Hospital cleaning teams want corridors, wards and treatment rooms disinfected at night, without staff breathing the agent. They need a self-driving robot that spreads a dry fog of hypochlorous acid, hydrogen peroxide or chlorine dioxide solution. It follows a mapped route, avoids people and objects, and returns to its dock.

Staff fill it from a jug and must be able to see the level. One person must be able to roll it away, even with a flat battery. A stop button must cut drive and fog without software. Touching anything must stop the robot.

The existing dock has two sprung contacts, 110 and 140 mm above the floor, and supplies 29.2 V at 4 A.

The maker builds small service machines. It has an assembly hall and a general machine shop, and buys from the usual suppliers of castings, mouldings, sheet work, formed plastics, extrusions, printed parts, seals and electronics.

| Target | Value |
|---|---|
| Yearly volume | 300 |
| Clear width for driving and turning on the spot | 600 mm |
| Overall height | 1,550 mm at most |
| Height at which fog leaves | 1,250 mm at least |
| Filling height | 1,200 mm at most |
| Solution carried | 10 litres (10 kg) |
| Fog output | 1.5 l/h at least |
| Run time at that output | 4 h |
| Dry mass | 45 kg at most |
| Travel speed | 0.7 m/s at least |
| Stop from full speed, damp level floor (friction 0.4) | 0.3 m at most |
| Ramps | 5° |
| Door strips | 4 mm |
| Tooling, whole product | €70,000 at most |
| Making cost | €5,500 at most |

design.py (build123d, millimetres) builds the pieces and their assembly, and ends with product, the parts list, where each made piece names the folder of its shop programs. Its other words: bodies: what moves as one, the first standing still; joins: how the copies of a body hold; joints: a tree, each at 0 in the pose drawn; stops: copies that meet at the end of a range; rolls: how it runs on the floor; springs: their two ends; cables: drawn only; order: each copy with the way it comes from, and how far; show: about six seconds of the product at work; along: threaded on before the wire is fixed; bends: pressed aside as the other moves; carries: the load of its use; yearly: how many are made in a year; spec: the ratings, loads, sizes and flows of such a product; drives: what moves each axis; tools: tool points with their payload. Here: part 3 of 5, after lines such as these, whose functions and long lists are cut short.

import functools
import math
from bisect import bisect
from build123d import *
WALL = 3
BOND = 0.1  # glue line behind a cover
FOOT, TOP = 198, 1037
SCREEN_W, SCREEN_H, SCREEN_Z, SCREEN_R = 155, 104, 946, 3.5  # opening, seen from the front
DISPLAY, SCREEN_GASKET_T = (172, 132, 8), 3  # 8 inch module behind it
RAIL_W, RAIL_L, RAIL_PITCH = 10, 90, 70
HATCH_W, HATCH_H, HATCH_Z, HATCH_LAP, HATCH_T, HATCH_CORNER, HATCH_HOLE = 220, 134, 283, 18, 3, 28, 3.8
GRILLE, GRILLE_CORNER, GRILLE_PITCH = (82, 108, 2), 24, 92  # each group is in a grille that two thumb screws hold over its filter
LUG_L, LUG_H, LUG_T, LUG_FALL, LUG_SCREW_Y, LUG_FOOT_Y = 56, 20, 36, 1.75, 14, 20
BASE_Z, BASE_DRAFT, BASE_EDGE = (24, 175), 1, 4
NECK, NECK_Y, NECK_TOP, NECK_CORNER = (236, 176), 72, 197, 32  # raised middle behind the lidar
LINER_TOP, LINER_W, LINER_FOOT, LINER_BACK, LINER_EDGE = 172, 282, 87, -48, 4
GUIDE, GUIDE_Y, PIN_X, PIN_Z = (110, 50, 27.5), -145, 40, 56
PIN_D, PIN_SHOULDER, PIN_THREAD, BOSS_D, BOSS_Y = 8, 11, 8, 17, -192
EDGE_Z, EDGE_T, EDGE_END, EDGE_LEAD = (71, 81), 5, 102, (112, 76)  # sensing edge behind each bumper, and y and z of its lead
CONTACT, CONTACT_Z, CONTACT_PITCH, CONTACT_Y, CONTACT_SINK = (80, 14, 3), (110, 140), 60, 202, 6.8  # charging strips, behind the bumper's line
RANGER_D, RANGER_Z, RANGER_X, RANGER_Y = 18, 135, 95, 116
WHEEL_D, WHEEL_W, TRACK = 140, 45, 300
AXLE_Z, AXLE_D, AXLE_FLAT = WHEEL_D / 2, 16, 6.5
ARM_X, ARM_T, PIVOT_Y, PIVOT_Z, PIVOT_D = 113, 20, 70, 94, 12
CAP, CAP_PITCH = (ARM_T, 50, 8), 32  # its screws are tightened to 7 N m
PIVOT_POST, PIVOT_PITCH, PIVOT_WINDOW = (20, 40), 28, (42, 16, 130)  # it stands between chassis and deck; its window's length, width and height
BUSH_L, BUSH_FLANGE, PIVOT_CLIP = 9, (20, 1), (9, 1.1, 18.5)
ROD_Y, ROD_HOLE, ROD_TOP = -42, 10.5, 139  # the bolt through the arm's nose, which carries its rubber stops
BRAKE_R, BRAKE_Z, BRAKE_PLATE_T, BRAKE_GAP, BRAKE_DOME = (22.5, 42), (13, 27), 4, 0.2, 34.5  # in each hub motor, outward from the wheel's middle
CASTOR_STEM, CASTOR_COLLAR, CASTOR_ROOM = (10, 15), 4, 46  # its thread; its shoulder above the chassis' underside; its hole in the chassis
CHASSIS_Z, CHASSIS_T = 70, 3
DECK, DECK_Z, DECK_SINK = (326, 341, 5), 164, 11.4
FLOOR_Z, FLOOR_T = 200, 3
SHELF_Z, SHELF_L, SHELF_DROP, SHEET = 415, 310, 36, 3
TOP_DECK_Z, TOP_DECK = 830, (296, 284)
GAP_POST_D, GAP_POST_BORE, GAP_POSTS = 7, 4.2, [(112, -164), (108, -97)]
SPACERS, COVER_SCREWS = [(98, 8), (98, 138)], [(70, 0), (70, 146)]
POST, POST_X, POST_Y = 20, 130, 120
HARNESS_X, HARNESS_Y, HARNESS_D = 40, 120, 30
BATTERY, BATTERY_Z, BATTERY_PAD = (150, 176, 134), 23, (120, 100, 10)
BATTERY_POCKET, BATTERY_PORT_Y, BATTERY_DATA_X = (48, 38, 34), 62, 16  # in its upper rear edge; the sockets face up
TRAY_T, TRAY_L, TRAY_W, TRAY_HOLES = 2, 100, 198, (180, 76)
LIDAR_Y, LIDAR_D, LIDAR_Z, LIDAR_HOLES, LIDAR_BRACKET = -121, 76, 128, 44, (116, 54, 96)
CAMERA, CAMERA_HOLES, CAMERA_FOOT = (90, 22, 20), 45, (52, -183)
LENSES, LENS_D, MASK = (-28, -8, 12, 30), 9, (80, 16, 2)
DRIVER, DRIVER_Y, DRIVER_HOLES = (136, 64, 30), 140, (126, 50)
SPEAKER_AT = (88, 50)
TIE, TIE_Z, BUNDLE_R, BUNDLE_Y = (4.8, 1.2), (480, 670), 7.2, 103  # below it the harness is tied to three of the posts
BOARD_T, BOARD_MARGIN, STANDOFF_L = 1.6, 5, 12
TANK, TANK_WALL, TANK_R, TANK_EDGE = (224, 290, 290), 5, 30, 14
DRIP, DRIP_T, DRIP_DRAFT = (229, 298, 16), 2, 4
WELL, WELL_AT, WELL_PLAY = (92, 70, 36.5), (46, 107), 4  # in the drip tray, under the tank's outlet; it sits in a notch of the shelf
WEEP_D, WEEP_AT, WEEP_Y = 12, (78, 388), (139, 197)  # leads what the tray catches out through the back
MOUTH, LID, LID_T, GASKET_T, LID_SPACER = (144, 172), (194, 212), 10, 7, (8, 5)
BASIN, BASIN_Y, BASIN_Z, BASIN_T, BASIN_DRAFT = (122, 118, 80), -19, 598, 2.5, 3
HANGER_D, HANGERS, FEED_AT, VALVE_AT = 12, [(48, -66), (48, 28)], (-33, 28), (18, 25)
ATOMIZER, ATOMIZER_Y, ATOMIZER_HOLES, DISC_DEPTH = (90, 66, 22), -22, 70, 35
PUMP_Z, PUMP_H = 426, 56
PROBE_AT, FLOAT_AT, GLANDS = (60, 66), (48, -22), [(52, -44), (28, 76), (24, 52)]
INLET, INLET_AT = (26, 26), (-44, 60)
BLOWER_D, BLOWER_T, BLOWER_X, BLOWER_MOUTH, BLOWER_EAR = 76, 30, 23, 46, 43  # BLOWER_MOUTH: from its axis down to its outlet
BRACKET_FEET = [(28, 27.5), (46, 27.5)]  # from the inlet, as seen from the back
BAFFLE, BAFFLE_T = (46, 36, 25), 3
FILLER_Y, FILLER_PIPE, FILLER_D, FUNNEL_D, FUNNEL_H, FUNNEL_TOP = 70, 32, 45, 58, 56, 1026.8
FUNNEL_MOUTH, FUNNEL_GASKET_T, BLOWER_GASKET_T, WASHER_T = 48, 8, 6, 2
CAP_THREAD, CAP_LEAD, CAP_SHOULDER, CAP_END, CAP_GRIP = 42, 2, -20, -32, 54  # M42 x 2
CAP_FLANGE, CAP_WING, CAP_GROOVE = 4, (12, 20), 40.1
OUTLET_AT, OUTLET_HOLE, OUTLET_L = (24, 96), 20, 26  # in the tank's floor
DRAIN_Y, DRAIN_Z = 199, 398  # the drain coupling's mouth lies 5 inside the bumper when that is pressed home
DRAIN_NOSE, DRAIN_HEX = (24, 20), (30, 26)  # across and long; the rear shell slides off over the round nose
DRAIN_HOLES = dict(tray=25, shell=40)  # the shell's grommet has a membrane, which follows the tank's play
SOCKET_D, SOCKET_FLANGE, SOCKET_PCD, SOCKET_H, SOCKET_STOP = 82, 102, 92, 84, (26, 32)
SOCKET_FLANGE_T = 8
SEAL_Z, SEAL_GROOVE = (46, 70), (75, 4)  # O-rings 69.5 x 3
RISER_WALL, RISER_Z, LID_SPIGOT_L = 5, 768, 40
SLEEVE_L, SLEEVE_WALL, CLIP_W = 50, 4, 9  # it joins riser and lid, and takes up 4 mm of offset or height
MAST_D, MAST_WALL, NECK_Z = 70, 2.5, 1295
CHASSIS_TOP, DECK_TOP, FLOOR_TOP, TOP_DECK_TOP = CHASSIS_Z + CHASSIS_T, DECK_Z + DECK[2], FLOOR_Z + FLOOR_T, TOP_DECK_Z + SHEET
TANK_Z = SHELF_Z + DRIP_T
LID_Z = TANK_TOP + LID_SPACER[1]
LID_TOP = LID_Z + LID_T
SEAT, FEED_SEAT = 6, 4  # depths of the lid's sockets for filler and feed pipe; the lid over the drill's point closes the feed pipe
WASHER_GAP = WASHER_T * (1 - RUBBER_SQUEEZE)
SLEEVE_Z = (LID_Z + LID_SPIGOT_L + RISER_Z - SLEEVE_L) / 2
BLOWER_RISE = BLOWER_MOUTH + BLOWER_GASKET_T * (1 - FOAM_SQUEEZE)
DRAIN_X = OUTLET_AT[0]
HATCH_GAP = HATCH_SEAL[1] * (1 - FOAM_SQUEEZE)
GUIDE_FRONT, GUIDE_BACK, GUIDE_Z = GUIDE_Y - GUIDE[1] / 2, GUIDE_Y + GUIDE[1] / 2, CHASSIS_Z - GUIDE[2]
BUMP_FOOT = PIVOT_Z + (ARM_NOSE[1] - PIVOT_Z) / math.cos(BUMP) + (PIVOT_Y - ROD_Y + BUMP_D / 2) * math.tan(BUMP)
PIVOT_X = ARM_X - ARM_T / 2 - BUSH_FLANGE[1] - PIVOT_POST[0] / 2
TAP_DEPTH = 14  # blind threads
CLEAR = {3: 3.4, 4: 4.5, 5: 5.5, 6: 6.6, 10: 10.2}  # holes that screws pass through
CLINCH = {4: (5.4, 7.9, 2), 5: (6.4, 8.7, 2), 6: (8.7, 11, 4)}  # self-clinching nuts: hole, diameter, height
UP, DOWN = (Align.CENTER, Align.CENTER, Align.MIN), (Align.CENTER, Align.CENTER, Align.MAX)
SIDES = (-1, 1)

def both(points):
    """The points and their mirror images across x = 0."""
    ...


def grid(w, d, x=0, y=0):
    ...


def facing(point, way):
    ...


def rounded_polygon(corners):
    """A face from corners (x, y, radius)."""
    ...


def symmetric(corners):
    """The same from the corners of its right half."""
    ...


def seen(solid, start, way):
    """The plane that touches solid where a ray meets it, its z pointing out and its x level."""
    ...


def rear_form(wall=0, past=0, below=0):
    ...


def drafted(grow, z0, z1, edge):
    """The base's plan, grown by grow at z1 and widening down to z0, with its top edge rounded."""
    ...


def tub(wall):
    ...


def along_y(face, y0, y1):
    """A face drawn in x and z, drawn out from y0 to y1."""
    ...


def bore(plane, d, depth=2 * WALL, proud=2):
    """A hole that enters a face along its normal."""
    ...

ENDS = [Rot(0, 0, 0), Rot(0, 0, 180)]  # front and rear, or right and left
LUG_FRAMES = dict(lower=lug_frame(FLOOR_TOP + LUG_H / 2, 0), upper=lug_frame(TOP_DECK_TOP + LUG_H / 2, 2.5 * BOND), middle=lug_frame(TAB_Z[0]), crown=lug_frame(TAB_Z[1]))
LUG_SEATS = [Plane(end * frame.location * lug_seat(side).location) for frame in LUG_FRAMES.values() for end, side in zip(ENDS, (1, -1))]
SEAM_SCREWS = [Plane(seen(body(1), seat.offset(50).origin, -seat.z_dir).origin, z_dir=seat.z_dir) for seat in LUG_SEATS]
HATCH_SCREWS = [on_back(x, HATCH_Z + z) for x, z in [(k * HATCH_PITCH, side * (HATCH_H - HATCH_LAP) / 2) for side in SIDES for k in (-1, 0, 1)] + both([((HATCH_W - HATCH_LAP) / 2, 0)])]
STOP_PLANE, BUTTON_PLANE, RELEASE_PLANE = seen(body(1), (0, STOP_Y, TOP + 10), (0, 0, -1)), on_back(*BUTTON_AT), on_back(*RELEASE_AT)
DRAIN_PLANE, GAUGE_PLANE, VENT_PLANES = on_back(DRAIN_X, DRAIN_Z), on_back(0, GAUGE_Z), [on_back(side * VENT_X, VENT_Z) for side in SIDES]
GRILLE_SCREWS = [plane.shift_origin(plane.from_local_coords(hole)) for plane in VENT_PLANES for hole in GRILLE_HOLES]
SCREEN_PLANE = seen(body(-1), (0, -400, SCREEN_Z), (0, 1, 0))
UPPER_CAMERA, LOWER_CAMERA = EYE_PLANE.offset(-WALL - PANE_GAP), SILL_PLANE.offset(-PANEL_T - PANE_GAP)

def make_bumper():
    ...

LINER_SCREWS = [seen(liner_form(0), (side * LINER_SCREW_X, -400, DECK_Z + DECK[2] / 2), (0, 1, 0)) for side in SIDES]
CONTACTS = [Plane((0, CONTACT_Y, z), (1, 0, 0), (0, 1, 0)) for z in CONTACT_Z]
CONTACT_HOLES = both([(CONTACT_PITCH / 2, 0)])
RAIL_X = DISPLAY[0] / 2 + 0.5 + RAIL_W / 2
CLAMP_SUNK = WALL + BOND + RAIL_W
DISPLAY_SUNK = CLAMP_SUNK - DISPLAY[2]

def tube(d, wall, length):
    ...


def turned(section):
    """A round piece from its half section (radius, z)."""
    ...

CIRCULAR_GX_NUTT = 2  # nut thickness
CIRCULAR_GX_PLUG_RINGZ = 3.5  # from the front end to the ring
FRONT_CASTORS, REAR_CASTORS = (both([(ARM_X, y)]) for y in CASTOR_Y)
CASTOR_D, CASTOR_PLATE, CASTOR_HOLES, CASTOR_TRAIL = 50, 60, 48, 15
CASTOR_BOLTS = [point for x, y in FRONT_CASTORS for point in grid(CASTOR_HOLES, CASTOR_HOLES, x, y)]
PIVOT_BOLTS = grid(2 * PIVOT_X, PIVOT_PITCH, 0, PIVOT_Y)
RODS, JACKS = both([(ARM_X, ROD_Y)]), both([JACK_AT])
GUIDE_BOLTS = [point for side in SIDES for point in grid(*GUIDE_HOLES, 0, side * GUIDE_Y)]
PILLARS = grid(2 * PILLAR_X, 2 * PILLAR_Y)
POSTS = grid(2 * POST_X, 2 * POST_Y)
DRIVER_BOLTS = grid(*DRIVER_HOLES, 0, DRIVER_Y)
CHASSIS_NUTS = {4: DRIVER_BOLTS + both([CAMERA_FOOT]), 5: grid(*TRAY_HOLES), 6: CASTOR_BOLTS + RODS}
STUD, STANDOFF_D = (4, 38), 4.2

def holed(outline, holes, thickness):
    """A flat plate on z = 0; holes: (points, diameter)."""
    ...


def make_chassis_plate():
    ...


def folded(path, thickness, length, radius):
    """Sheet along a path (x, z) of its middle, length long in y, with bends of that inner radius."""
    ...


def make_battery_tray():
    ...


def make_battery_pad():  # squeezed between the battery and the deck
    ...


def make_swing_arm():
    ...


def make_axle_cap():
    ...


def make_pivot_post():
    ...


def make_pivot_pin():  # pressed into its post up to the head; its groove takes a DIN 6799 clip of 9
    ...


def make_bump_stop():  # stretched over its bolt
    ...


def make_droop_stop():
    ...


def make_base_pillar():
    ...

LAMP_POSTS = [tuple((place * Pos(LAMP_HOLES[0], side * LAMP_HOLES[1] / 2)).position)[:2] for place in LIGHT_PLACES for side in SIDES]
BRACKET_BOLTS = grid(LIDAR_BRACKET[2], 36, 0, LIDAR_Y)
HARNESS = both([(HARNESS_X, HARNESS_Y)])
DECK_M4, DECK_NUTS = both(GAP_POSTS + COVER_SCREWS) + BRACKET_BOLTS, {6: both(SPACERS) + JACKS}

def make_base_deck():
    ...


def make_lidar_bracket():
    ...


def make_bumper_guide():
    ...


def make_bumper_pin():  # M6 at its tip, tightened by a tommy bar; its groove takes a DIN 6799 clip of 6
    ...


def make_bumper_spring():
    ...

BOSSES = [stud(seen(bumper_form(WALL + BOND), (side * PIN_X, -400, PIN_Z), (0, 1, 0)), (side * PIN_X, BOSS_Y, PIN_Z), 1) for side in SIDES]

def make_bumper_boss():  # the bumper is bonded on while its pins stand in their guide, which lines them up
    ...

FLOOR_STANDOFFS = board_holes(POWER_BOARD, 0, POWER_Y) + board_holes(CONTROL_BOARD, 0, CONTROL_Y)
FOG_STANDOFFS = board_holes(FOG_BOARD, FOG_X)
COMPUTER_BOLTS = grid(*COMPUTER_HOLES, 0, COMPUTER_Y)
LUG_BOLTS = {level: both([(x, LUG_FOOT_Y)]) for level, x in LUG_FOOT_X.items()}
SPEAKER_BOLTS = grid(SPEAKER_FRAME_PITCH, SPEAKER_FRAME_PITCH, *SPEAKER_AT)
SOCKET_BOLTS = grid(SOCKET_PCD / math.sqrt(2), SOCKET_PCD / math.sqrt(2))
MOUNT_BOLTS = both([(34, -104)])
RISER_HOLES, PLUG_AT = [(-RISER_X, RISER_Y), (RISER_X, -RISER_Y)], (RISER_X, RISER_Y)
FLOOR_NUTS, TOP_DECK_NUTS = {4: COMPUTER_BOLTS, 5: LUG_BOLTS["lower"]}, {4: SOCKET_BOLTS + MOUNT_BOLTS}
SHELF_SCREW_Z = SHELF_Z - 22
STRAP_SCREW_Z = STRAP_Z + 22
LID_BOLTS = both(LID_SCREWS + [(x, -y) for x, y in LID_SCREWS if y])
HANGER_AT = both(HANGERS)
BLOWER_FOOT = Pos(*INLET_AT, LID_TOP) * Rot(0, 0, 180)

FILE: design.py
BLOWER_BOLTS = [(INLET_AT[0] - x, INLET_AT[1] - y) for x, y in BRACKET_FEET]
DRAIN_D, DRAIN_PITCH, DRAIN_THREAD = 20.955, 1.814, 13  # R1/2 in Rp1/2, sealed with PTFE tape


def dish(w, d, h, corner, edge, draft, wall, past=0):
    """A solid that stands on z = 0 and widens upward, wall inside a skin w x d at its floor."""
    with BuildPart() as form:
        with BuildSketch(Plane.XY.offset(wall)):
            RectangleRounded(w - 2 * wall, d - 2 * wall, corner - wall)
        extrude(amount=h - wall + past, taper=-draft)
        fillet(form.faces().sort_by(Axis.Z)[0].edges(), edge - wall)
    return form.part


@functools.cache
def tank_form(wall):
    with BuildPart() as form:
        with BuildSketch(Plane.XY.offset(wall)):
            RectangleRounded(TANK[0] - 2 * wall, TANK[1] - 2 * wall, TANK_R - wall)
        extrude(amount=TANK[2] - 2 * wall)
        fillet(form.edges().filter_by(Plane.XY), TANK_EDGE - wall)
    return form.part


def tank_mouth():
    return symmetric([(MOUTH[0] / 2, k * MOUTH[1] / 2, 10) for k in SIDES])


def make_tank():  # holds 10 litres under the basin
    with BuildPart() as tank:
        add(tank_form(0))
        add(tank_form(TANK_WALL), mode=Mode.SUBTRACT)
        extrude(Pos(0, 0, TANK[2]) * tank_mouth(), -TANK_WALL - 1, dir=(0, 0, 1), mode=Mode.SUBTRACT)
        with Locations(*[(x, y, TANK[2]) for x, y in LID_BOLTS]):
            Hole(2.5, TANK_WALL + 1)
        with Locations(facing((*OUTLET_AT, 0), (0, 0, -1))):
            Hole(OUTLET_HOLE / 2, TANK_WALL + 1)
    return tank.part


def drip_form(wall, past=0):
    with BuildPart() as form:
        add(dish(DRIP[0] + 2 * DRIP_T, DRIP[1] + 2 * DRIP_T, DRIP[2], 12, 4, DRIP_DRAFT, wall, past))
        with Locations((*WELL_AT, -WELL[2])):
            add(dish(*WELL[:2], WELL[2] + 2 * DRIP_T, 8, 4, DRIP_DRAFT, wall))
    return form.part


WELL_HOLE, WEEP_HOLE = (seen(drip_form(0), (x, 400, z - SHELF_Z), (0, -1, 0)) for x, z in ((DRAIN_X, DRAIN_Z), WEEP_AT))


def drip_holes():
    return [(WELL_HOLE, DRAIN_HOLES["tray"]), (Plane(WEEP_HOLE.origin, z_dir=(0, 1, 0)), WEEP_D + 0.1)]


def make_drip_tray():  # it slides on the shelf with the tank, like a drawer
    with BuildPart() as tray:
        add(drip_form(0))
        add(drip_form(DRIP_T, 1), mode=Mode.SUBTRACT)
        add([bore(plane, d, DRIP_T + 1) for plane, d in drip_holes()], mode=Mode.SUBTRACT)
    return tray.part


def make_weep_pipe():
    return tube(WEEP_D, 2, WEEP_Y[1] - WEEP_Y[0])


def lid_outline():
    return symmetric([(LID[0] / 2, k * LID[1] / 2, 20) for k in SIDES])


def make_lid_gasket():  # spacers in its holes set its squeeze
    return holed(lid_outline() - tank_mouth(), [(LID_BOLTS, LID_SPACER[0] + 0.2)], GASKET_T)


def inlet_outline():
    return rounded_polygon([(INLET_AT[0] + i * INLET[0] / 2, INLET_AT[1] + j * INLET[1] / 2, 4) for i, j in ((1, -1), (1, 1), (-1, 1), (-1, -1))])


RISER_BORE, RISER_LEAD_IN, FILLER_WALL = MAST_D + 0.2, 1, 2


def make_tank_lid():
    holes = [(LID_BOLTS, CLEAR[4]), (HANGER_AT, HANGER_D + 0.1), (GLANDS, 12), ([PROBE_AT, FLOAT_AT], CLEAR[10]), (BLOWER_BOLTS, 4)]
    with BuildPart() as lid:
        add(holed(lid_outline() - inlet_outline(), holes, LID_T))
        with Locations((0, 0, LID_T)):
            CounterSinkHole(RISER_BORE / 2, RISER_BORE / 2 + RISER_LEAD_IN, counter_sink_angle=90)
        with Locations((0, FILLER_Y, LID_T)):
            CounterBoreHole(FILLER_PIPE / 2 - FILLER_WALL, FILLER_PIPE / 2 + 0.1, SEAT)
        with Locations(facing((*FEED_AT, 0), (0, 0, -1))):
            Hole(HANGER_D / 2 + 0.05, FEED_SEAT)
    return lid.part


def basin_form(wall, past=0):
    return dish(*BASIN, 12, 5.5, BASIN_DRAFT, wall, past)


BASIN_FLOOR = BASIN_Z + BASIN_T
LEVEL_Z = BASIN_FLOOR + ATOMIZER[2] + DISC_DEPTH
WEIR_D, WEIR_HEAD = 14, 8  # at 1.6 l/min the liquid stands so high over their sills
ATOMIZER_BOLTS = both([(ATOMIZER_HOLES / 2, ATOMIZER_Y)])


def basin_holes():
    floor = [(HANGER_AT + ATOMIZER_BOLTS, CLEAR[4]), ([FEED_AT], HANGER_D + 0.5), ([VALVE_AT], CLEAR[10])]  # 0.4 l/min runs back past the feed pipe
    weirs = [seen(basin_form(0), (side * 18, 200, LEVEL_Z - WEIR_HEAD + WEIR_D / 2 - BASIN_Z), (0, -1, 0)) for side in SIDES]
    return [(Plane((x, y - BASIN_Y, 0), z_dir=(0, 0, -1)), d) for points, d in floor for x, y in points] + [(plane, WEIR_D) for plane in weirs]


def make_basin():  # its two overflows keep 35 mm of liquid over the discs
    with BuildPart() as basin:
        add(basin_form(0))
        add(basin_form(BASIN_T, 1), mode=Mode.SUBTRACT)
        add([bore(*hole) for hole in basin_holes()], mode=Mode.SUBTRACT)
    return basin.part


def make_basin_hanger():
    with BuildPart() as hanger:
        Cylinder(HANGER_D / 2, LID_TOP - BASIN_FLOOR, align=UP)
        with Locations(facing((0, 0, 0), (0, 0, -1))):
            Hole(2, TAP_DEPTH)
    return hanger.part


FEED_Z, FEED_OUTLET_D = PUMP_Z + PUMP_H - 10, 6
FEED_OUTLET = Plane((0, -HANGER_D / 2, LEVEL_Z + 8 - FEED_Z), z_dir=(0, -1, 0))


def make_feed_pipe():  # carries the pump, and pours into the basin just above its level
    with BuildPart() as pipe:
        add(tube(HANGER_D, 2, LID_Z + FEED_SEAT - FEED_Z))
        add(bore(FEED_OUTLET, FEED_OUTLET_D, 5), mode=Mode.SUBTRACT)
    return pipe.part


def spigot(length):
    """A pipe with a lead-in at its foot."""
    r = MAST_D / 2
    return turned([(r - RISER_WALL, 0), (r - 1, 0), (r, 1), (r, length), (r - RISER_WALL, length)])


def make_riser():  # it hangs from the mast's socket; with the sleeve pushed up on it, the tank slides out underneath
    return spigot(TOP_DECK_TOP + SOCKET_STOP[0] - RISER_Z)


def make_lid_spigot():
    return spigot(LID_SPIGOT_L)


def make_mast_socket():
    r, bonded, groove = MAST_D / 2 + 0.2, MAST_D / 2 + 0.05, SEAL_GROOVE[0] / 2
    seals = [[(r, z + SEAL_GROOVE[1] / 2), (groove, z + SEAL_GROOVE[1] / 2), (groove, z - SEAL_GROOVE[1] / 2), (r, z - SEAL_GROOVE[1] / 2)] for z in SEAL_Z]
    stop = [(r, SOCKET_STOP[1]), (r - 2.7, SOCKET_STOP[1]), (r - 2.7, SOCKET_STOP[0]), (bonded, SOCKET_STOP[0])]
    outside = [(r + 1, 0), (SOCKET_FLANGE / 2, 0), (SOCKET_FLANGE / 2, SOCKET_FLANGE_T), (SOCKET_D / 2, SOCKET_FLANGE_T), (SOCKET_D / 2, SOCKET_H), (r + 1, SOCKET_H), (r, SOCKET_H - 2)]
    with BuildPart() as socket:
        add(turned([*outside, *seals[1], *seals[0], *stop, (bonded, 2)]))
        with Locations(*[(x, y, SOCKET_FLANGE_T) for x, y in SOCKET_BOLTS]):
            Hole(CLEAR[4] / 2, SOCKET_FLANGE_T)
    return socket.part


FUNNEL_Z = FUNNEL_TOP - FUNNEL_H
FUNNEL_SEAT = 12
CAP_Z, CAP_SEAL = TOP - 1, -14
FUNNEL_STEP = CAP_Z + CAP_SHOULDER - FUNNEL_Z  # the cap is screwed down on it
FUNNEL_THREAD = (FUNNEL_STEP - 14, FUNNEL_STEP)
FUNNEL_OUTSIDE = [(FILLER_PIPE / 2 + 3, 0), (FILLER_PIPE / 2 + 3, 10), (FUNNEL_D / 2, 22), (FUNNEL_D / 2, FUNNEL_H)]
FUNNEL_INSIDE = [(FUNNEL_MOUTH / 2, FUNNEL_H), (FILLER_D / 2 + 0.2, FUNNEL_H - 2.5), (FILLER_D / 2 + 0.2, FUNNEL_STEP), *[(CAP_THREAD / 2, z) for z in FUNNEL_THREAD[::-1]],
                 (CAP_THREAD / 2 - 1, FUNNEL_THREAD[0]), (CAP_THREAD / 2 - 1, FUNNEL_THREAD[0] - 5), (FILLER_PIPE / 2 - 2, 16), (FILLER_PIPE / 2 - 2, FUNNEL_SEAT)]
FUNNEL_SOCKET = [(FILLER_PIPE / 2 + 0.1, FUNNEL_SEAT), (FILLER_PIPE / 2 + 0.1, 1), (FILLER_PIPE / 2 + 0.7, 0)]


def make_filler_pipe():
    return tube(FILLER_PIPE, FILLER_WALL, FUNNEL_Z + FUNNEL_SEAT - LID_TOP + SEAT)


def make_filler_funnel():  # cemented on its pipe in a jig, which sets its height above the tank's foot
    return turned(FUNNEL_OUTSIDE + FUNNEL_INSIDE + FUNNEL_SOCKET)


def make_funnel_gasket():  # against the shell, so that what is spilt stays outside
    return tube(FUNNEL_D, (FUNNEL_D - FUNNEL_MOUTH) / 2, FUNNEL_GASKET_T)


def cap_blank():
    r, m, top = FILLER_D / 2, CAP_THREAD / 2, CAP_FLANGE + CAP_WING[1]
    groove = [(r, CAP_SEAL + 2), (CAP_GROOVE / 2, CAP_SEAL + 2), (CAP_GROOVE / 2, CAP_SEAL - 2), (r, CAP_SEAL - 2)]
    relief = [(m - 1.5, CAP_SHOULDER), (m - 1.5, CAP_SHOULDER - 4), (m, CAP_SHOULDER - 4)]
    return turned([(0, top), (CAP_GRIP / 2 - 3, top), (CAP_GRIP / 2, top - 3), (CAP_GRIP / 2, 0), (r, 0), *groove, (r, CAP_SHOULDER), *relief, (m, CAP_END + 1.5), (m - 1.5, CAP_END), (0, CAP_END)])


def make_filler_cap():  # turned by its wing; its groove takes an O-ring 40 x 3, greased and squeezed by 12 %
    with BuildPart() as cap:
        add(cap_blank())
        with Locations(*[(0, side * (CAP_WING[0] + CAP_GRIP) / 2, CAP_FLANGE) for side in SIDES]):
            Box(2 * CAP_GRIP, CAP_GRIP, CAP_WING[1], align=UP, mode=Mode.SUBTRACT)
    return cap.part


def make_baffle():  # a channel across the blower's jet, which it turns sideways along the lid
    length, width, height = BAFFLE
    with BuildPart() as baffle:
        Box(length, width, height, align=UP)
        with Locations((0, 0, BAFFLE_T)):
            Box(length, width - 2 * BAFFLE_T, height, align=UP, mode=Mode.SUBTRACT)
    return baffle.part


BLOWER_BACK = BLOWER_T / 2
BLOWER_PLACE = BLOWER_FOOT * Plane((BLOWER_X, BLOWER_BACK, BLOWER_RISE), (1, 0, 0), (0, -1, 0)).location
BLOWER_EARS = [(BLOWER_EAR * math.cos(math.radians(a)), BLOWER_EAR * math.sin(math.radians(a))) for a in (-45, 135)]
BRACKET_EARS = [(BLOWER_X + x, BLOWER_RISE + z) for x, z in BLOWER_EARS]

def make_blower_bracket():
    (x0, y), (low, high), t = BRACKET_FEET[0], BRACKET_EARS, TRAY_T / 2
    with BuildPart() as bracket:
        add(folded([(BLOWER_BACK + t, high[1] + 10), (BLOWER_BACK + t, t), (y + 7.5, t)], TRAY_T, 160, TRAY_T), rotation=(0, 0, 90))
        outline = rounded_polygon([(x0 - 8, -1, 0), (low[0] + 8, -1, 0), (low[0] + 8, low[1] + 14, 10), (high[0] + 8, high[1] + 8, 6), (high[0] - 8, high[1] + 8, 6), (high[0] - 8, high[1] - 8, 6), (x0 - 8, 14, 6)])
        add(along_y(outline, 0, 2 * y), mode=Mode.INTERSECT)
        with Locations(*[(*bolt, TRAY_T) for bolt in BRACKET_FEET]):
            Hole(CLEAR[4] / 2, TRAY_T)
        with Locations(*[facing((x, BLOWER_BACK, z), (0, -1, 0)) for x, z in BRACKET_EARS]):
            Hole(CLINCH[4][0] / 2, TRAY_T)
    return bracket.part


def make_blower_gasket():
    with BuildPart() as gasket:
        with BuildSketch():
            RectangleRounded(BLOWER_T + 8, BLOWER_T + 8, 3)
            RectangleRounded(*INLET, 4, mode=Mode.SUBTRACT)
        extrude(amount=BLOWER_GASKET_T)
    return gasket.part


HEADS = {"ISO4762": {3: (5.5, 3, 2.5), 4: (7, 4, 3), 5: (8.5, 5, 4), 6: (10, 6, 5)},
         "ISO7380": {3: (5.7, 1.65, 2), 4: (7.6, 2.2, 2.5), 5: (9.5, 2.75, 3), 6: (10.5, 3.3, 4)},
         "ISO7380-2": {5: (11.8, 2.75, 3)},
         "ISO10642": {3: (6.72, 1.86, 2), 5: (11.2, 3.1, 3)}}  # head's diameter, its height, key


@functools.cache
def make_screw(name):
    kind, size = name.split()
    d, length = (float(v) for v in size.lstrip("M").split("x"))
    head, h, key = HEADS[kind][d]
    r, top = d / 2, 0 if kind == "ISO10642" else h
    crown = {"ISO4762": [(r, 0), (head / 2, 0), (head / 2, 0.9 * h), (head / 2 - 0.1 * h, h)], "ISO10642": [(r, -h), (head / 2, 0)],
             "ISO7380-2": [(r, 0), (head / 2, 0), (head / 2, 0.35 * h), (0.38 * head, 0.35 * h), (0.22 * head, h)]}
    section = crown.get(kind, [(r, 0), (head / 2, 0), (head / 2, 0.15 * h), (0.42 * head, 0.6 * h), (0.27 * head, h)])
    with BuildPart() as screw:
        add(turned([(0, -length), (0.8 * r, -length), (r, 0.2 * r - length), *section, (0, top)]))
        with BuildSketch(Plane.XY.offset(top)):
            RegularPolygon(key / 2, 6, major_radius=False)
        extrude(amount=-0.55 * h, mode=Mode.SUBTRACT)
    return screw.part


def hexagon(flats, z0, z1):
    with BuildPart() as prism:
        with BuildSketch(Plane.XY.offset(z0)):
            RegularPolygon(flats / 2, 6, major_radius=False)
        extrude(amount=z1 - z0)
    return prism.part


def make_clinch_nut(m):
    hole, d, height = CLINCH[m]
    return turned([(m / 2, -0.9), (hole / 2, -0.9), (hole / 2, 0), (d / 2, 0), (d / 2, height), (m / 2, height)])


def make_clinch_stud():
    r, length = STUD[0] / 2, STUD[1]
    return turned([(0, 0), (r, 0), (r, length - 0.5), (r - 0.5, length), (0, length)])


def make_closed_insert():
    return turned([(0, -9), (2.5, -9), (2.5, 0), (2, 0), (2, -7), (0, -7)])


def make_cable_tie():  # round a post, and the harness on its -y side
    with BuildPart() as tie:
        with BuildSketch() as held:
            Rectangle(POST, POST)
            with Locations((0, BUNDLE_Y - POST_Y)):
                Circle(BUNDLE_R)
            make_hull()
            inside = held.face()
            offset(amount=TIE[1])
            with Locations((0, BUNDLE_Y - POST_Y - BUNDLE_R - 3)):  # its head
                Rectangle(7, 5)
            add(inside, mode=Mode.SUBTRACT)
        extrude(amount=TIE[0])
    return tie.part


def make_sensing_edge():  # as it lies on the base cover
    grow = (BASE_Z[1] - EDGE_Z[1]) * math.tan(math.radians(BASE_DRAFT)) + EDGE_T
    with BuildPart() as edge:
        add(drafted(grow, *EDGE_Z, 2))
        add(tub(-BOND), mode=Mode.SUBTRACT)
        split(bisect_by=Plane.XZ.offset(EDGE_END))
    return edge.part


def make_insert(d, length):
    return turned([(d / 2, 0), (d / 2 + 0.5, 0), (d / 2 + 0.5, -length), (d / 2, -length)])


def make_e_clip(groove, thickness, outside):
    with BuildPart() as clip:
        Cylinder(outside / 2, thickness, align=UP)
        Hole(groove / 2)
        Box(2 * groove, 0.82 * groove, thickness, align=(Align.MIN, Align.CENTER, Align.MIN), mode=Mode.SUBTRACT)
    return clip.part


def make_o_ring(inside, cord):
    with BuildPart() as ring:
        Torus((inside + cord) / 2, cord / 2)
    return ring.part


def make_slot_nut():  # its lips bear on z = 0; a sprung ball keeps it where it is put
    with BuildPart() as nut:
        with BuildSketch(Plane.XZ):
            Polygon((-2.8, 1), (2.8, 1), (2.8, 0), (5.4, 0), (5.4, -1.3), (3.2, -3.6), (-3.2, -3.6), (-5.4, -1.3), (-5.4, 0), (-2.8, 0), align=None)
        extrude(amount=6, both=True)
        with Locations((0, 4.3, -2.7)):
            Sphere(1.5)
        Hole(2.5)
    return nut.part


def make_cover_standoff():
    with BuildPart() as standoff:
        add(hexagon(7, 0, NECK_TOP - WALL - DECK_TOP))
        Cylinder(2, 5, align=DOWN)
        with Locations((0, 0, NECK_TOP - WALL - DECK_TOP)):
            Hole(2, 9)
    return standoff.part


def make_bush():
    r, (flange, t) = PIVOT_D / 2, BUSH_FLANGE
    return turned([(r, t - BUSH_L), (r + 0.55, t - BUSH_L), (r + 1, t - BUSH_L + 0.8), (r + 1, 0), (flange / 2, 0), (flange / 2, t), (r, t)])


def make_grommet(hole, panel=SHEET, grips=0):  # grips: the diameter that its membrane closes on, if it has one
    r, lip, wall = hole / 2, 1.3, min(2.5, 0.15 * hole)
    membrane = [(r - wall, -1), (grips / 2, -1), (grips / 2, 0), (r - wall, 0)] if grips else []
    return turned([(r - wall, 2), (r + lip / 2, 2), (r + lip, 1), (r + lip, 0), (r, 0), (r, -panel), (r + lip, -panel), (r + lip, -panel - 1), (r + lip / 2, -panel - 2), (r - wall, -panel - 2), *membrane])


def make_thumb_screw(d, length, head, height):
    r, edge = d / 2, 0.1 * height
    with BuildPart() as screw:
        add(turned([(0, -length), (0.8 * r, -length), (r, 0.2 * r - length), (r, 0), (head / 2 - edge, 0), (head / 2, edge), (head / 2, height - edge), (head / 2 - edge, height), (0, height)]))
        with PolarLocations(head / 2, 24, 7.5):  # straight knurl
            Box(head / 20, head / 20, height, rotation=(0, 0, 45), align=UP, mode=Mode.SUBTRACT)
    return screw.part


def make_gland():
    with BuildPart() as gland:
        add(turned([(3, -8), (6, -8), (6, 5.5), (8.3, 5.5), (8.3, 17), (6, 22), (3, 22)]))
        add(hexagon(15, 0, 3.5))
        Hole(3)
    return gland.part


# The hub motor lies along z, its axle toward -z and the axle's flat toward -y.
AXLE_END, AXLE_SHOULDER = ARM_X - ARM_T / 2 - TRACK / 2, ARM_X + ARM_T / 2 - TRACK / 2
MOTOR_BEARING_Z = (-21, 9)


def make_motor_stator():
    with BuildPart() as stator:
        r = AXLE_D / 2
        add(turned([(0, AXLE_END - 8), (5, AXLE_END - 8), (5, AXLE_END), (r, AXLE_END), (r, AXLE_SHOULDER), (8.5, AXLE_SHOULDER), (8.5, -11), (12, -11), (12, -3), (30, -3), (30, -10), (36, -10),
                    (36, 10), (30, 10), (30, 3), (12, 3), (12, 9), (8.5, 9), (8.5, 19), (0, 19)]))
        with Locations((0, -AXLE_FLAT, AXLE_END)):
            Box(AXLE_D, 4, ARM_T, align=(Align.CENTER, Align.MAX, Align.MIN), mode=Mode.SUBTRACT)
        with BuildSketch(Plane((0, 0, AXLE_END - 4.5), (1, 0, 0), (0, 1, 0))):  # the potted leads turn upward
            SlotOverall(16, 6.8)
        extrude(amount=16)
        with Locations((0, 0, AXLE_END + 2)):
            Cylinder(4, -AXLE_END, align=UP, mode=Mode.SUBTRACT)
        with PolarLocations(43.5, 27):  # wound teeth
            Box(16, 6.6, 25)
        with PolarLocations(52, 27):
            Box(2, 10, 20)
    return stator.part


def make_motor_rotor():  # its dome is the brake's friction face
    h, r, face = WHEEL_W / 2, BRAKE_R[1] + 1, BRAKE_Z[1] + BRAKE_PLATE_T + BRAKE_GAP
    return turned([(56.5, -h + 4), (61, -h + 4), (61, h), (r + 5, h), (r + 2.5, BRAKE_DOME - 1.5), (r + 1, BRAKE_DOME), (0, BRAKE_DOME), (0, face), (15, face), (15, 19), (17.5, 19), (17.5, 8),
                   (21, 8), (21, face), (r, face), (r, 17), (56.5, 17)])


def make_motor_brake():  # coil and springs, on the stator
    (inner, outer), (low, high) = BRAKE_R, BRAKE_Z
    return turned([(30, 10), (35, 10), (35, low), (outer, low), (outer, high), (inner, high), (inner, low), (30, low)])


def make_motor_brake_plate():  # drawn lifted; without current the springs press its lining on the rotor
    return tube(2 * BRAKE_R[1], BRAKE_R[1] - BRAKE_R[0], BRAKE_PLATE_T)


def make_motor_cover():
    h = WHEEL_W / 2
    return turned([(9, -h), (61, -h), (61, -h + 4), (21, -h + 4), (21, -11), (17.5, -11), (17.5, -21), (9, -21)])


def make_motor_magnets():
    return turned([(53.6, -11), (56.5, -11), (56.5, 11), (53.6, 11)])


def make_motor_encoder():
    return turned([(12, -10), (26, -10), (26, -8.4), (22, -8.4), (22, -5), (12, -5)])


def make_bearing_ring(inner):  # 6003
    return tube(22.8, 2.9, 10) if inner else tube(35, 6, 10)


def make_tyre():
    with BuildPart() as tyre:
        add(turned([(61, -WHEEL_W / 2), (WHEEL_D / 2, -WHEEL_W / 2), (WHEEL_D / 2, WHEEL_W / 2), (61, WHEEL_W / 2)]))
        fillet(tyre.edges().filter_by(GeomType.CIRCLE).filter_by(lambda e: e.radius > 65), 6)
        with Locations((0, 0, -7), (0, 0, 7)):
            Torus(WHEEL_D / 2, 1.5, mode=Mode.SUBTRACT)
    return tyre.part


# The castor hangs under z = 0 and trails toward -x.
CASTOR_AXLE = Location((-CASTOR_TRAIL, 0, CASTOR_D / 2 - CHASSIS_Z), (90, 0, 0))


def castor_race():
    """The upper race and the king pin."""
    return turned([(0, -2), (14.4, -2), (18.4, -5.6), (4, -5.6), (4, -12.2), (5.8, -12.2), (3.6, -14), (0, -14)])


def make_castor_stem():
    r, top = CASTOR_STEM[0] / 2, CASTOR_COLLAR + CASTOR_STEM[1]
    with BuildPart() as stem:
        add([castor_race(), hexagon(17, -2, CASTOR_COLLAR), turned([(0, 0), (r, 0), (r, top - 1), (r - 1, top), (0, top)])])
    return stem.part


def make_castor_plate():
    with BuildPart() as plate:
        with BuildSketch():
            RectangleRounded(CASTOR_PLATE, CASTOR_PLATE, 5)
            with GridLocations(CASTOR_HOLES, CASTOR_HOLES, 2, 2):
                Circle(3.1, mode=Mode.SUBTRACT)
        extrude(amount=-2)
        add(castor_race())
    return plate.part


def make_castor_fork():
    with BuildPart() as fork:
        with BuildSketch(Plane.YZ):
            with Locations((0, -80)):
                RectangleRounded(29, 140, 5)
                RectangleRounded(25, 136, 3, mode=Mode.SUBTRACT)
        extrude(amount=60, both=True)
        with BuildSketch(Plane.XZ):
            with Locations((-CASTOR_TRAIL, CASTOR_D / 2 - CHASSIS_Z)):
                Circle(7.8)
            with Locations((0, -14)):
                Rectangle(40, 8)
            make_hull()
        extrude(amount=20, both=True, mode=Mode.INTERSECT)
        with Locations((0, 0, -10)):  # lower race
            Cone(20, 18.4, 4.3, align=UP)
            Cylinder(4.1, 24, mode=Mode.SUBTRACT)
        with Locations(CASTOR_AXLE):
            Cylinder(3, 38)
            add([hexagon(9.6, 14.5, 18.4), hexagon(9.6, -18.4, -14.5)])
    return fork.part


def make_castor_wheel():
    with BuildPart() as wheel:
        with Locations(CASTOR_AXLE):
            Cylinder(CASTOR_D / 2, 20)
        fillet(wheel.edges().filter_by(GeomType.CIRCLE), 3.2)
        with Locations(CASTOR_AXLE):
            with Locations((0, 0, -10), (0, 0, 10)):
                Cylinder(16.5, 12, mode=Mode.SUBTRACT)
            Cylinder(7.4, 24.6)
            Hole(3.1)
    return wheel.part


def make_battery():
    with BuildPart() as pack:
        Box(*BATTERY, align=UP)
        fillet(pack.edges(), 4)
        with Locations((0, BATTERY[1] / 2, BATTERY[2])):
            Box(*BATTERY_POCKET, align=(Align.CENTER, Align.MAX, Align.MAX), mode=Mode.SUBTRACT)
    return pack.part


CASE_SOCKETS, SOCKET_IN, SOCKET_DEPTH = (-48, -29, -10, 10, 29, 48), 12, 10


def finned_case(size, holes, fins):
    """An aluminium case with a foot at each end."""
    with BuildPart() as case:
        Box(size[0], size[1], 2, align=UP)
        Box(holes[0] - 12, size[1], size[2], align=UP)
        with Locations((0, 0, size[2])):
            with GridLocations((holes[0] - 20) / fins, 0, fins, 1):
                Box(4, size[1], 12, mode=Mode.SUBTRACT)
        with Locations(*grid(*holes)):
            Hole(CLEAR[4] / 2)
        with Locations(*[(x, SOCKET_IN - size[1] / 2, size[2]) for x in CASE_SOCKETS]):
            Box(14, 14, 2 * SOCKET_DEPTH, mode=Mode.SUBTRACT)
    return case.part


def make_lidar():
    z = lambda height: height - LIDAR_Z
    with BuildPart() as lidar:
        with BuildSketch():
            RectangleRounded(60, 60, 8)
        extrude(amount=z(DECK_Z))
        add(turned([(0, z(DECK_Z)), (LIDAR_D / 2, z(DECK_Z + 1)), (LIDAR_D / 2, z(LINER_TOP - 1)), (32, z(LINER_TOP - 1)), (32, z(181)), (LIDAR_D / 2, z(189)), (LIDAR_D / 2, z(195)), (34, z(197)), (0, z(197))]))
        Cylinder(28, z(DECK_Z + 2), align=UP)
        with Locations(*[facing((x, y, 0), (0, 0, -1)) for x, y in grid(LIDAR_HOLES, LIDAR_HOLES)]):
            Hole(1.5, 8)
    return lidar.part


def make_camera():  # it looks along +z
    with BuildPart() as camera:
        with BuildSketch():
            SlotOverall(*CAMERA[:2])
        extrude(amount=-CAMERA[2])
        with Locations(*[(x, 0, 0) for x in LENSES]):
            Hole(LENS_D / 2, 1)
        with Locations(*[facing((side * CAMERA_HOLES / 2, 0, -CAMERA[2]), (0, 0, -1)) for side in SIDES]):
            Hole(1.5, 6)
    return camera.part


def make_display():  # its front bears on z = 0
    with BuildPart() as display:
        with BuildSketch():
            RectangleRounded(*DISPLAY[:2], 2)
        extrude(amount=-DISPLAY[2])
        with Locations((0, 0, -DISPLAY[2])):  # its driver board
            Box(110, 54, 12, align=DOWN)
    return display.part


def make_touch_glass():
    with BuildPart() as glass:
        with BuildSketch():
            RectangleRounded(SCREEN_W - 1, SCREEN_H / SCREEN_PLANE.y_dir.Z - 2.4, SCREEN_R)
        extrude(amount=DISPLAY_SUNK - 0.2)
    return glass.part


def make_ranger():
    return turned([(0, -16), (RANGER_D / 2 - 1, -16), (RANGER_D / 2, -14), (RANGER_D / 2, 0), (11, 0), (10.5, 1.5), (7.5, 1.5), (7.5, 1), (0, 1)])


def make_nut(d, flats, height):
    with BuildPart() as nut:
        add(hexagon(flats, 0, height))
        Hole(d / 2)
    return nut.part


def make_atomizer():
    with BuildPart() as atomizer:
        with BuildSketch():
            RectangleRounded(*ATOMIZER[:2], 8)
        extrude(amount=ATOMIZER[2] + 3)
        with Locations((0, 0, ATOMIZER[2] + 3)):
            with GridLocations(28, 30, 3, 2):  # six discs of 20, each in its ring
                CounterBoreHole(10, 12, 1, 3)
        with Locations(*[facing((side * ATOMIZER_HOLES / 2, 0, 0), (0, 0, -1)) for side in SIDES]):
            Hole(2, 10)
    return atomizer.part


def make_pump():  # it draws at its foot; its collet's teeth bite into the pipe
    grip = HANGER_D / 2 - 0.075
    with BuildPart() as pump:
        add(turned([(4, 0), (19, 0), (19, 34), (17, 40), (9, 42), (9, PUMP_H), (grip, PUMP_H), (grip, PUMP_H - 10), (4, PUMP_H - 10)]))
        with PolarLocations(14, 8):
            Box(22, 3, 8, mode=Mode.SUBTRACT)
    return pump.part


def make_return_valve():  # it hangs under z = 0
    with BuildPart() as valve:
        add(turned([(3, 7), (5, 7), (5, 0), (9, 0), (9, -32), (5, -32), (5, -40), (3, -40)]))
        with Locations(facing((8, 0, -17), (1, 0, 0))):
            Cylinder(11, 26, align=UP)
    return valve.part


LEVEL_THREAD, LEVEL_FLANGE_Z = 18, LID_Z - WASHER_GAP


def make_level_switch(length, float_d, float_h, rest):  # it goes through the lid from below
    r, foot, top = float_d / 2, rest - length, rest + float_h - length
    with BuildPart() as switch:
        add(turned([(0, LEVEL_THREAD), (5, LEVEL_THREAD), (5, 0), (4, 0), (4, top), (r, top), (r, foot), (4, foot), (4, -length), (0, -length)]))
        add(hexagon(17, -5, 0))
    return switch.part


def make_tank_outlet():  # welded under the tank, flush with its floor; it opens toward +y
    drop, r = TANK_Z - DRAIN_Z, OUTLET_HOLE / 2
    with BuildPart() as elbow:
        add(turned([(0, TANK_WALL), (r, TANK_WALL), (r, 0), (r + 6, 0), (r + 6, -3), (r + 1, -3), (r + 1, -drop), (0, -drop)]))
        with Locations(facing((0, OUTLET_L, -drop), (0, 1, 0))):
            Cylinder(14, OUTLET_L + r + 2, align=DOWN)
            CounterBoreHole(7, DRAIN_D / 2, DRAIN_THREAD + 2, OUTLET_L + 6)
        with Locations((0, 0, TANK_WALL)):
            Hole(6.5, TANK_WALL + drop)
    return elbow.part


DRAIN_STEM = DRAIN_Y - OUTLET_AT[1] - OUTLET_L
DRAIN_BORES = dict(mouth=16, throat=10, chamber=25, stem=14)
POPPET, POPPET_SEAT, POPPET_LIFT = (12, 3), 23, 7


def make_drain_coupling():  # its mouth is on z = 0; it is shut until the plug of a loose drain hose is clicked in, which lifts the poppet
    nose, r, (mouth, throat, chamber, stem) = DRAIN_NOSE[0] / 2, DRAIN_D / 2, (d / 2 for d in DRAIN_BORES.values())
    near, far, tip = -DRAIN_NOSE[1], -DRAIN_NOSE[1] - DRAIN_HEX[1], -DRAIN_STEM - DRAIN_THREAD
    with BuildPart() as coupling:
        add(turned([(0, tip), (r - 1, tip), (r, tip + 1), (r, near), (nose, near), (nose, -2), (nose - 1.5, 0), (0, 0)]))
        add(hexagon(DRAIN_HEX[0], far, near))
        add(turned([(0, tip), (stem, tip), (stem, far), (chamber, far + 4), (chamber, -POPPET_SEAT), (throat, -POPPET_SEAT), (throat, near), (mouth, near), (mouth, -1), (mouth + 1, 0), (0, 0)]), mode=Mode.SUBTRACT)
        guide, ledge = POPPET[0] / 2 + 0.15, -POPPET_SEAT - POPPET[1] - POPPET_LIFT
        with BuildSketch(*[Plane.XZ.rotated((0, 0, 120 * k)) for k in range(3)]):  # ribs guide the poppet and end its lift
            Polygon((guide, -POPPET_SEAT), (guide, ledge), (guide - 2, ledge), (guide - 2, ledge - 2), (chamber + 1, ledge - 2), (chamber + 1, -POPPET_SEAT), align=None)
        extrude(amount=0.75, both=True)
    return coupling.part


def make_drain_poppet():  # on its seat, where its spring and the liquid press it
    with BuildPart() as poppet:
        with Locations((0, 0, -POPPET_SEAT)):
            Cylinder(POPPET[0] / 2, POPPET[1], align=DOWN)
    return poppet.part


def make_hose_clip(d):  # drawn tight on a hose of that diameter; its worm lies on the +x side, with its head toward +y
    r = d / 2 - 0.4
    with BuildPart() as clip:
        Cylinder(r + 0.7, CLIP_W)
        with Locations(facing((r + 4.5, 0, 0), (0, 1, 0))):
            Box(CLIP_W, CLIP_W + 1, 12)
            add(hexagon(7, 6, 10))
        Hole(r)
    return clip.part


def make_blower_case():  # its back is on z = 0, its outlet toward -y
    with BuildPart() as case:
        for inset, z0, z1, mode in ((0, 0, BLOWER_T, Mode.ADD), (2, 2, BLOWER_T - 2, Mode.SUBTRACT)):
            with BuildSketch(Plane.XY.offset(z0)):
                Circle(BLOWER_D / 2 - inset)
                with Locations((-BLOWER_X, 0)):
                    Rectangle(BLOWER_T - 2 * inset - 0.1, BLOWER_MOUTH + inset, align=(Align.CENTER, Align.MAX))
            extrude(amount=z1 - z0, mode=mode)
        with Locations((0, 0, BLOWER_T)):
            Hole(24, 2)
        with Locations(*BLOWER_EARS):
            Cylinder(6, 4, align=UP)
            Hole(CLEAR[4] / 2)
        Cylinder(12, 16, align=UP)  # stator
    return case.part


def make_blower_wheel():
    with BuildPart() as wheel:
        add(turned([(12.1, 3), (30, 3), (30, 4.5), (15, 4.5), (15, 18), (0, 18), (0, 16.1), (12.1, 16.1)]))
        with Locations((0, 0, 4)):
            with PolarLocations(26, 20):
                Box(7, 0.8, 22, rotation=(0, 0, 25), align=UP)
    return wheel.part


# ---------------------------------------------------------------- where everything sits
def above(points, z):
    return [Pos(x, y, z) for x, y in points]


def below(points, z):
    return [facing((x, y, z), (0, 0, -1)) for x, y in points]


def on(plane, points, z=0):
    return [plane.location * Pos(x, y, z) for x, y in points]


def behind(plane, points, z):
    return [place * Rot(180, 0, 0) for place in on(plane, points, z)]


def placed(piece, places):
    return [place * piece for place in places]


MOTORS = [Plane((side * TRACK / 2, 0, AXLE_Z), (0, side, 0), (side, 0, 0)).location for side in SIDES]
FRONT_SWIVELS, REAR_SWIVELS = ([Pos(x, y, CHASSIS_Z) * Rot(0, 0, -90) for x, y in pair] for pair in (FRONT_CASTORS, REAR_CASTORS))
ARMS = both([(ARM_X, 0)])
BUMPER_PINS = [end * facing((side * PIN_X, BOSS_Y, PIN_Z), (0, 1, 0)) for end in ENDS for side in SIDES]
RAIL_HOLES, CAMERA_SCREWS = grid(2 * RAIL_X, RAIL_PITCH), both([(CAMERA_HOLES / 2, 0)])
SHELF_SEATS, SLOTS = ([Plane((x - math.copysign(POST / 2, x), y, z), (0, 1, 0), (-x, 0, 0)) for x, y in POSTS] for z in (SHELF_SCREW_Z, STRAP_SCREW_Z))
TIES = [Pos(x, y, z) * Rot(0, 0, 0 if y > 0 else 180) for x, y in POSTS[1:] for z in TIE_Z]
SHELL_ROOF = seen(rear_form(WALL), (0, FILLER_Y, TOP + 10), (0, 0, -1)).origin.Z
DRAIN_PLACE = Plane((DRAIN_X, DRAIN_Y, DRAIN_Z), (-1, 0, 0), (0, 1, 0)).location
GRILLE_PLACES, THUMB_SCREWS = [plane.offset(BOND).location for plane in VENT_PLANES], [plane.offset(BOND + GRILLE[2]).location for plane in GRILLE_SCREWS]
SLEEVE_CLIPS = [(0, 0, SLEEVE_Z + z) for z in (CLIP_W, SLEEVE_L - CLIP_W)]
BOARD_Z, FOG_BOARD_Z, LAMP_Z = FLOOR_Z + STANDOFF_L, TOP_DECK_Z + STANDOFF_L, DECK_TOP - STANDOFF_L - BOARD_T
LUG_PLACES = {level: [end * frame.location for end in ENDS] for level, frame in LUG_FRAMES.items()}
SPEAKER_PLACE = Pos(*SPEAKER_AT, TOP_DECK_Z) * Rot(180, 0, 180)  # it sounds down, and out by the vents
STOP_PLACE, BUTTON_PLACE, RELEASE_PLACE = (plane.offset(0.03).location for plane in (STOP_PLANE, BUTTON_PLANE, RELEASE_PLANE))
SOCKET_PLACE, PLUG_PLACE = Pos(*PLUG_AT, TOP_DECK_Z), Pos(*PLUG_AT, TOP_DECK_TOP + CIRCULAR_GX_NUTT - CIRCULAR_GX_PLUG_RINGZ)
EARS = [BLOWER_PLACE * Pos(x, y, 0) for x, y in BLOWER_EARS]

# All are stainless. Those that join metal under the body's floor, and the castors' stems, are set with medium thread lock; those in the lid with thread sealant.
# The screws of cover, liner and contacts meet ABS and have a nylon patch instead; the bumpers' pins are set with epoxy.
SCREWS = {  # standard, and each one's place
    "Castor screw": ("ISO7380 M6x10", below(CASTOR_BOLTS, CHASSIS_Z - 2)),
    "Pivot post screw": ("ISO4762 M5x12", below(PIVOT_BOLTS, CHASSIS_Z)),
    "Axle screw": ("ISO4762 M6x20", below([(x, side * CAP_PITCH / 2) for x, y in ARMS for side in SIDES], AXLE_Z - AXLE_FLAT - CAP[2])),
    "Stop bolt": ("ISO4762 M6x80", above(RODS, ROD_TOP + 1.6)),
    "Tray screw": ("ISO7380 M5x8", below(grid(*TRAY_HOLES), CHASSIS_Z - TRAY_T)),
    "Driver screw": ("ISO7380 M4x8", above(DRIVER_BOLTS, CHASSIS_TOP + 2)),
    "Pillar screw": ("ISO4762 M5x12", below(PILLARS, CHASSIS_Z)),
    "Deck screw": ("ISO10642 M5x16", above(PILLARS + PIVOT_BOLTS, DECK_TOP)),
    "Lidar screw": ("ISO7380 M3x8", below(grid(LIDAR_HOLES, LIDAR_HOLES, 0, LIDAR_Y), LIDAR_Z - TRAY_T)),
    "Bracket screw": ("ISO7380 M4x6", below(BRACKET_BOLTS, DECK_Z - TRAY_T)),
    "Lamp screw": ("ISO7380 M3x6", below(LAMP_POSTS, LAMP_Z)),
    "Cover screw": ("ISO7380 M4x10", above(both(COVER_SCREWS), NECK_TOP)),
    "Liner screw": ("ISO7380 M3x8", [plane.offset(0.15).location for plane in LINER_SCREWS]),
    "Contact screw": ("ISO10642 M3x8", [p for plane in CONTACTS for p in on(plane, CONTACT_HOLES, CONTACT[2])]),
    "Lower camera screw": ("ISO7380 M3x6", behind(LOWER_CAMERA, CAMERA_SCREWS, -CAMERA[2] - TRAY_T)),
    "Camera bracket screw": ("ISO7380 M4x8", above(both([CAMERA_FOOT]), CHASSIS_TOP + TRAY_T)),
    "Post foot screw": ("ISO7380 M5x12", below(POSTS, FLOOR_Z)),
    "Floor bolt": ("ISO4762 M6x45", above(both(SPACERS), FLOOR_TOP)),
    "Gap post screw": ("ISO4762 M4x40", above(both(GAP_POSTS), FLOOR_TOP)),
    "Board screw": ("ISO7380 M3x6", above(FLOOR_STANDOFFS, BOARD_Z + BOARD_T)),
    "Computer screw": ("ISO7380 M4x8", above(COMPUTER_BOLTS, FLOOR_TOP + 2)),
    "Shelf screw": ("ISO7380 M5x16", [plane.offset(SHEET).location for plane in SHELF_SEATS]),
    "Atomizer screw": ("ISO7380 M4x10", below(ATOMIZER_BOLTS, BASIN_Z)),
    "Basin screw": ("ISO7380 M4x12", below(HANGER_AT, BASIN_Z)),
    "Blower bracket screw": ("ISO4762 M4x10", above(BLOWER_BOLTS, LID_TOP + TRAY_T)),
    "Blower screw": ("ISO4762 M4x8", [ear * Pos(0, 0, 4) for ear in EARS]),
    "Lid screw": ("ISO4762 M4x20", above(LID_BOLTS, LID_TOP)),
    "Tank strap screw": ("ISO7380 M5x8", [plane.offset(SHEET).location for plane in SLOTS]),
    "Post head screw": ("ISO7380 M5x12", above(POSTS, TOP_DECK_TOP)),
    "Socket screw": ("ISO4762 M4x14", above(SOCKET_BOLTS, TOP_DECK_TOP + SOCKET_FLANGE_T)),
    "Fog board screw": ("ISO7380 M3x6", above(FOG_STANDOFFS, FOG_BOARD_Z + BOARD_T)),
    "Speaker screw": ("ISO4762 M3x6", below(SPEAKER_BOLTS, TOP_DECK_Z - 0.8)),
    "Upper camera screw": ("ISO7380 M3x6", behind(UPPER_CAMERA, CAMERA_SCREWS, -CAMERA[2] - TRAY_T)),
    "Mount screw": ("ISO7380 M4x8", above(MOUNT_BOLTS, TOP_DECK_TOP + TRAY_T)),
    "Screen screw": ("ISO7380 M3x8", behind(SCREEN_PLANE, RAIL_HOLES, -CLAMP_SUNK - 2)),
    "Lug screw": ("ISO7380-2 M5x25", above(LUG_BOLTS["lower"], FLOOR_TOP + LUG_H)),
    "Upper lug screw": ("ISO7380-2 M5x10", below(LUG_BOLTS["upper"], TOP_DECK_Z)),
    "Seam screw": ("ISO7380 M4x10", [plane.offset(0.15).location for plane in SEAM_SCREWS]),
    "Hatch screw": ("ISO7380 M3x8", [plane.offset(HATCH_GAP + HATCH_T).location for plane in HATCH_SCREWS]),
}
INSERTS = {  # thread, length, places
    "Boss insert": (6, 8, BUMPER_PINS),
    "Contact insert": (3, 5, [p for plane in CONTACTS for p in on(plane, CONTACT_HOLES)]),
    "Rail insert": (3, 5, behind(SCREEN_PLANE, RAIL_HOLES, -CLAMP_SUNK)),
    "Lug insert": (4, 6, [seat.location for seat in LUG_SEATS]),
    "Upper lug insert": (5, 8, below(LUG_BOLTS["upper"], TOP_DECK_TOP)),
    "Hatch insert": (3, 3, [plane.location for plane in HATCH_SCREWS]),
    "Grille insert": (3, 3, [plane.location for plane in GRILLE_SCREWS]),
}
CLINCHED = [  # the sheet, the thread, and the places of its nuts, each on the side away from its screw
    ("Chassis plate", 6, above(CASTOR_BOLTS, CHASSIS_TOP) + below(RODS, CHASSIS_Z)),
    ("Chassis plate", 5, above(CHASSIS_NUTS[5], CHASSIS_TOP)),
    ("Chassis plate", 4, below(CHASSIS_NUTS[4], CHASSIS_Z)),
    *[(sheet, m, below(points, z)) for sheet, nuts, z in (("Base deck", DECK_NUTS, DECK_Z), ("Body floor", FLOOR_NUTS, FLOOR_Z), ("Top deck", TOP_DECK_NUTS, TOP_DECK_Z)) for m, points in nuts.items()],
    ("Blower bracket", 4, [ear * Pos(0, 0, -TRAY_T) * Rot(180, 0, 0) for ear in EARS]),
]
NUTS = {m: [(sheet, place) for sheet, size, places in CLINCHED if size == m for place in places] for m in CLINCH}


def clinch_nuts(m):
    return placed(make_clinch_nut(m), [place for sheet, place in NUTS[m]])


def screws(name):
    return placed(make_screw(SCREWS[name][0]), SCREWS[name][1])


def inserts(name):
    return placed(make_insert(*INSERTS[name][:2]), INSERTS[name][2])


if __name__ == "__main__":
    assembly = Compound(children=[
        Pos(0, 0, CHASSIS_Z) * make_chassis_plate(),  # Chassis plate-1
        *clinch_nuts(4),  # Clinch nut M4
        *clinch_nuts(5),  # Clinch nut M5
        *clinch_nuts(6),  # Clinch nut M6
        *placed(make_clinch_stud(), below(GUIDE_BOLTS, CHASSIS_TOP)),  # Guide stud
        *placed(make_castor_plate(), FRONT_SWIVELS),  # Castor plate
        *placed(make_castor_fork(), FRONT_SWIVELS),  # Castor fork
        *placed(make_castor_wheel(), FRONT_SWIVELS),  # Castor wheel
        *placed(make_castor_stem(), REAR_SWIVELS),  # Rear castor stem
        *placed(make_castor_fork(), REAR_SWIVELS),  # Rear castor fork
        *placed(make_castor_wheel(), REAR_SWIVELS),  # Rear castor wheel
        *placed(make_pivot_post(), above(both([(PIVOT_X, PIVOT_Y)]), 0)),  # Pivot post
        *placed(make_swing_arm(), above(ARMS, 0)),  # Swing arm

        *placed(make_bush(), [facing((x + side * ARM_T / 2, PIVOT_Y, PIVOT_Z), (side, 0, 0)) for x, y in ARMS for side in SIDES]),  # Pivot bush
        *placed(make_pivot_pin(), [facing((side * (PIVOT_X - PIVOT_POST[0] / 2), PIVOT_Y, PIVOT_Z), (-side, 0, 0)) for side in SIDES]),  # Pivot pin
        *placed(make_e_clip(*PIVOT_CLIP), [Plane((side * (ARM_X + ARM_T / 2 + BUSH_FLANGE[1] + 0.15), PIVOT_Y, PIVOT_Z), (0, -1, 0), (side, 0, 0)).location for side in SIDES]),  # Pivot clip
        *placed(make_axle_cap(), above(ARMS, AXLE_Z - AXLE_FLAT - CAP[2])),  # Axle cap
        *placed(make_motor_stator(), MOTORS),  # Motor stator
        *placed(make_motor_encoder(), MOTORS),  # Motor encoder
        *placed(make_motor_brake(), MOTORS),  # Motor brake
        *placed(make_motor_brake_plate(), [motor * Pos(0, 0, BRAKE_Z[1]) for motor in MOTORS]),  # Motor brake plate
        *placed(make_bearing_ring(True), [motor * Pos(0, 0, z) for motor in MOTORS for z in MOTOR_BEARING_Z]),  # Motor bearing inner ring
        *placed(make_bearing_ring(False), [motor * Pos(0, 0, z) for motor in MOTORS for z in MOTOR_BEARING_Z]),  # Motor bearing outer ring
        *placed(make_motor_rotor(), MOTORS),  # Motor rotor
        *placed(make_motor_magnets(), MOTORS),  # Motor magnet ring
        *placed(make_motor_cover(), MOTORS),  # Motor cover
        *placed(make_tyre(), MOTORS),  # Tyre
        *placed(make_droop_stop(), above(RODS, CHASSIS_TOP)),  # Droop stop
        *placed(make_bump_stop(), above(RODS, BUMP_FOOT)),  # Bump stop
        *placed(tube(18, 5.8, 1.6), above(RODS, ROD_TOP)),  # Stop washer
        *placed(make_nut(6, 10, 3), below(RODS, CHASSIS_Z - 4)),  # Lock nut
        *placed(make_bumper_guide(), [end * Pos(0, GUIDE_Y, GUIDE_Z) for end in ENDS]),  # Bumper guide
        *placed(make_nut(STUD[0], 7, 5), below(GUIDE_BOLTS, GUIDE_Z)),  # Guide nut
        *placed(make_bumper(), ENDS),  # Bumper
        *placed(make_bumper_boss(), [end * frame.location for end in ENDS for frame, slant in BOSSES]),  # Bumper boss
        *placed(make_sensing_edge(), ENDS),  # Sensing edge
        *placed(make_bumper_pin(), BUMPER_PINS),  # Bumper pin
        *placed(make_bumper_spring(), BUMPER_PINS),  # Bumper spring
        *placed(make_e_clip(6, 0.7, 12), [end * Plane((side * PIN_X, GUIDE_BACK, PIN_Z), (0, 0, 1), (0, 1, 0)).location for end in ENDS for side in SIDES]),  # Bumper clip
        Location() * make_battery_tray(),  # Battery tray-1
        Pos(0, 0, BATTERY_Z) * make_battery(),  # Battery-1
        Pos(0, 0, DECK_Z - BATTERY_PAD[2]) * make_battery_pad(),  # Battery pad-1
        Pos(0, DRIVER_Y, CHASSIS_TOP) * finned_case(DRIVER, DRIVER_HOLES, 10),  # Motor driver-1
        *placed(make_base_pillar(), above(PILLARS, CHASSIS_TOP)),  # Base pillar
        Pos(0, 0, DECK_Z) * make_base_deck(),  # Base deck-1
        *placed(make_grommet(HARNESS_D, DECK[2]), above(HARNESS, DECK_TOP)),  # Base grommet
        Pos(0, LIDAR_Y, 0) * make_lidar_bracket(),  # Lidar bracket-1
        Pos(0, LIDAR_Y, LIDAR_Z) * make_lidar(),  # Lidar-1
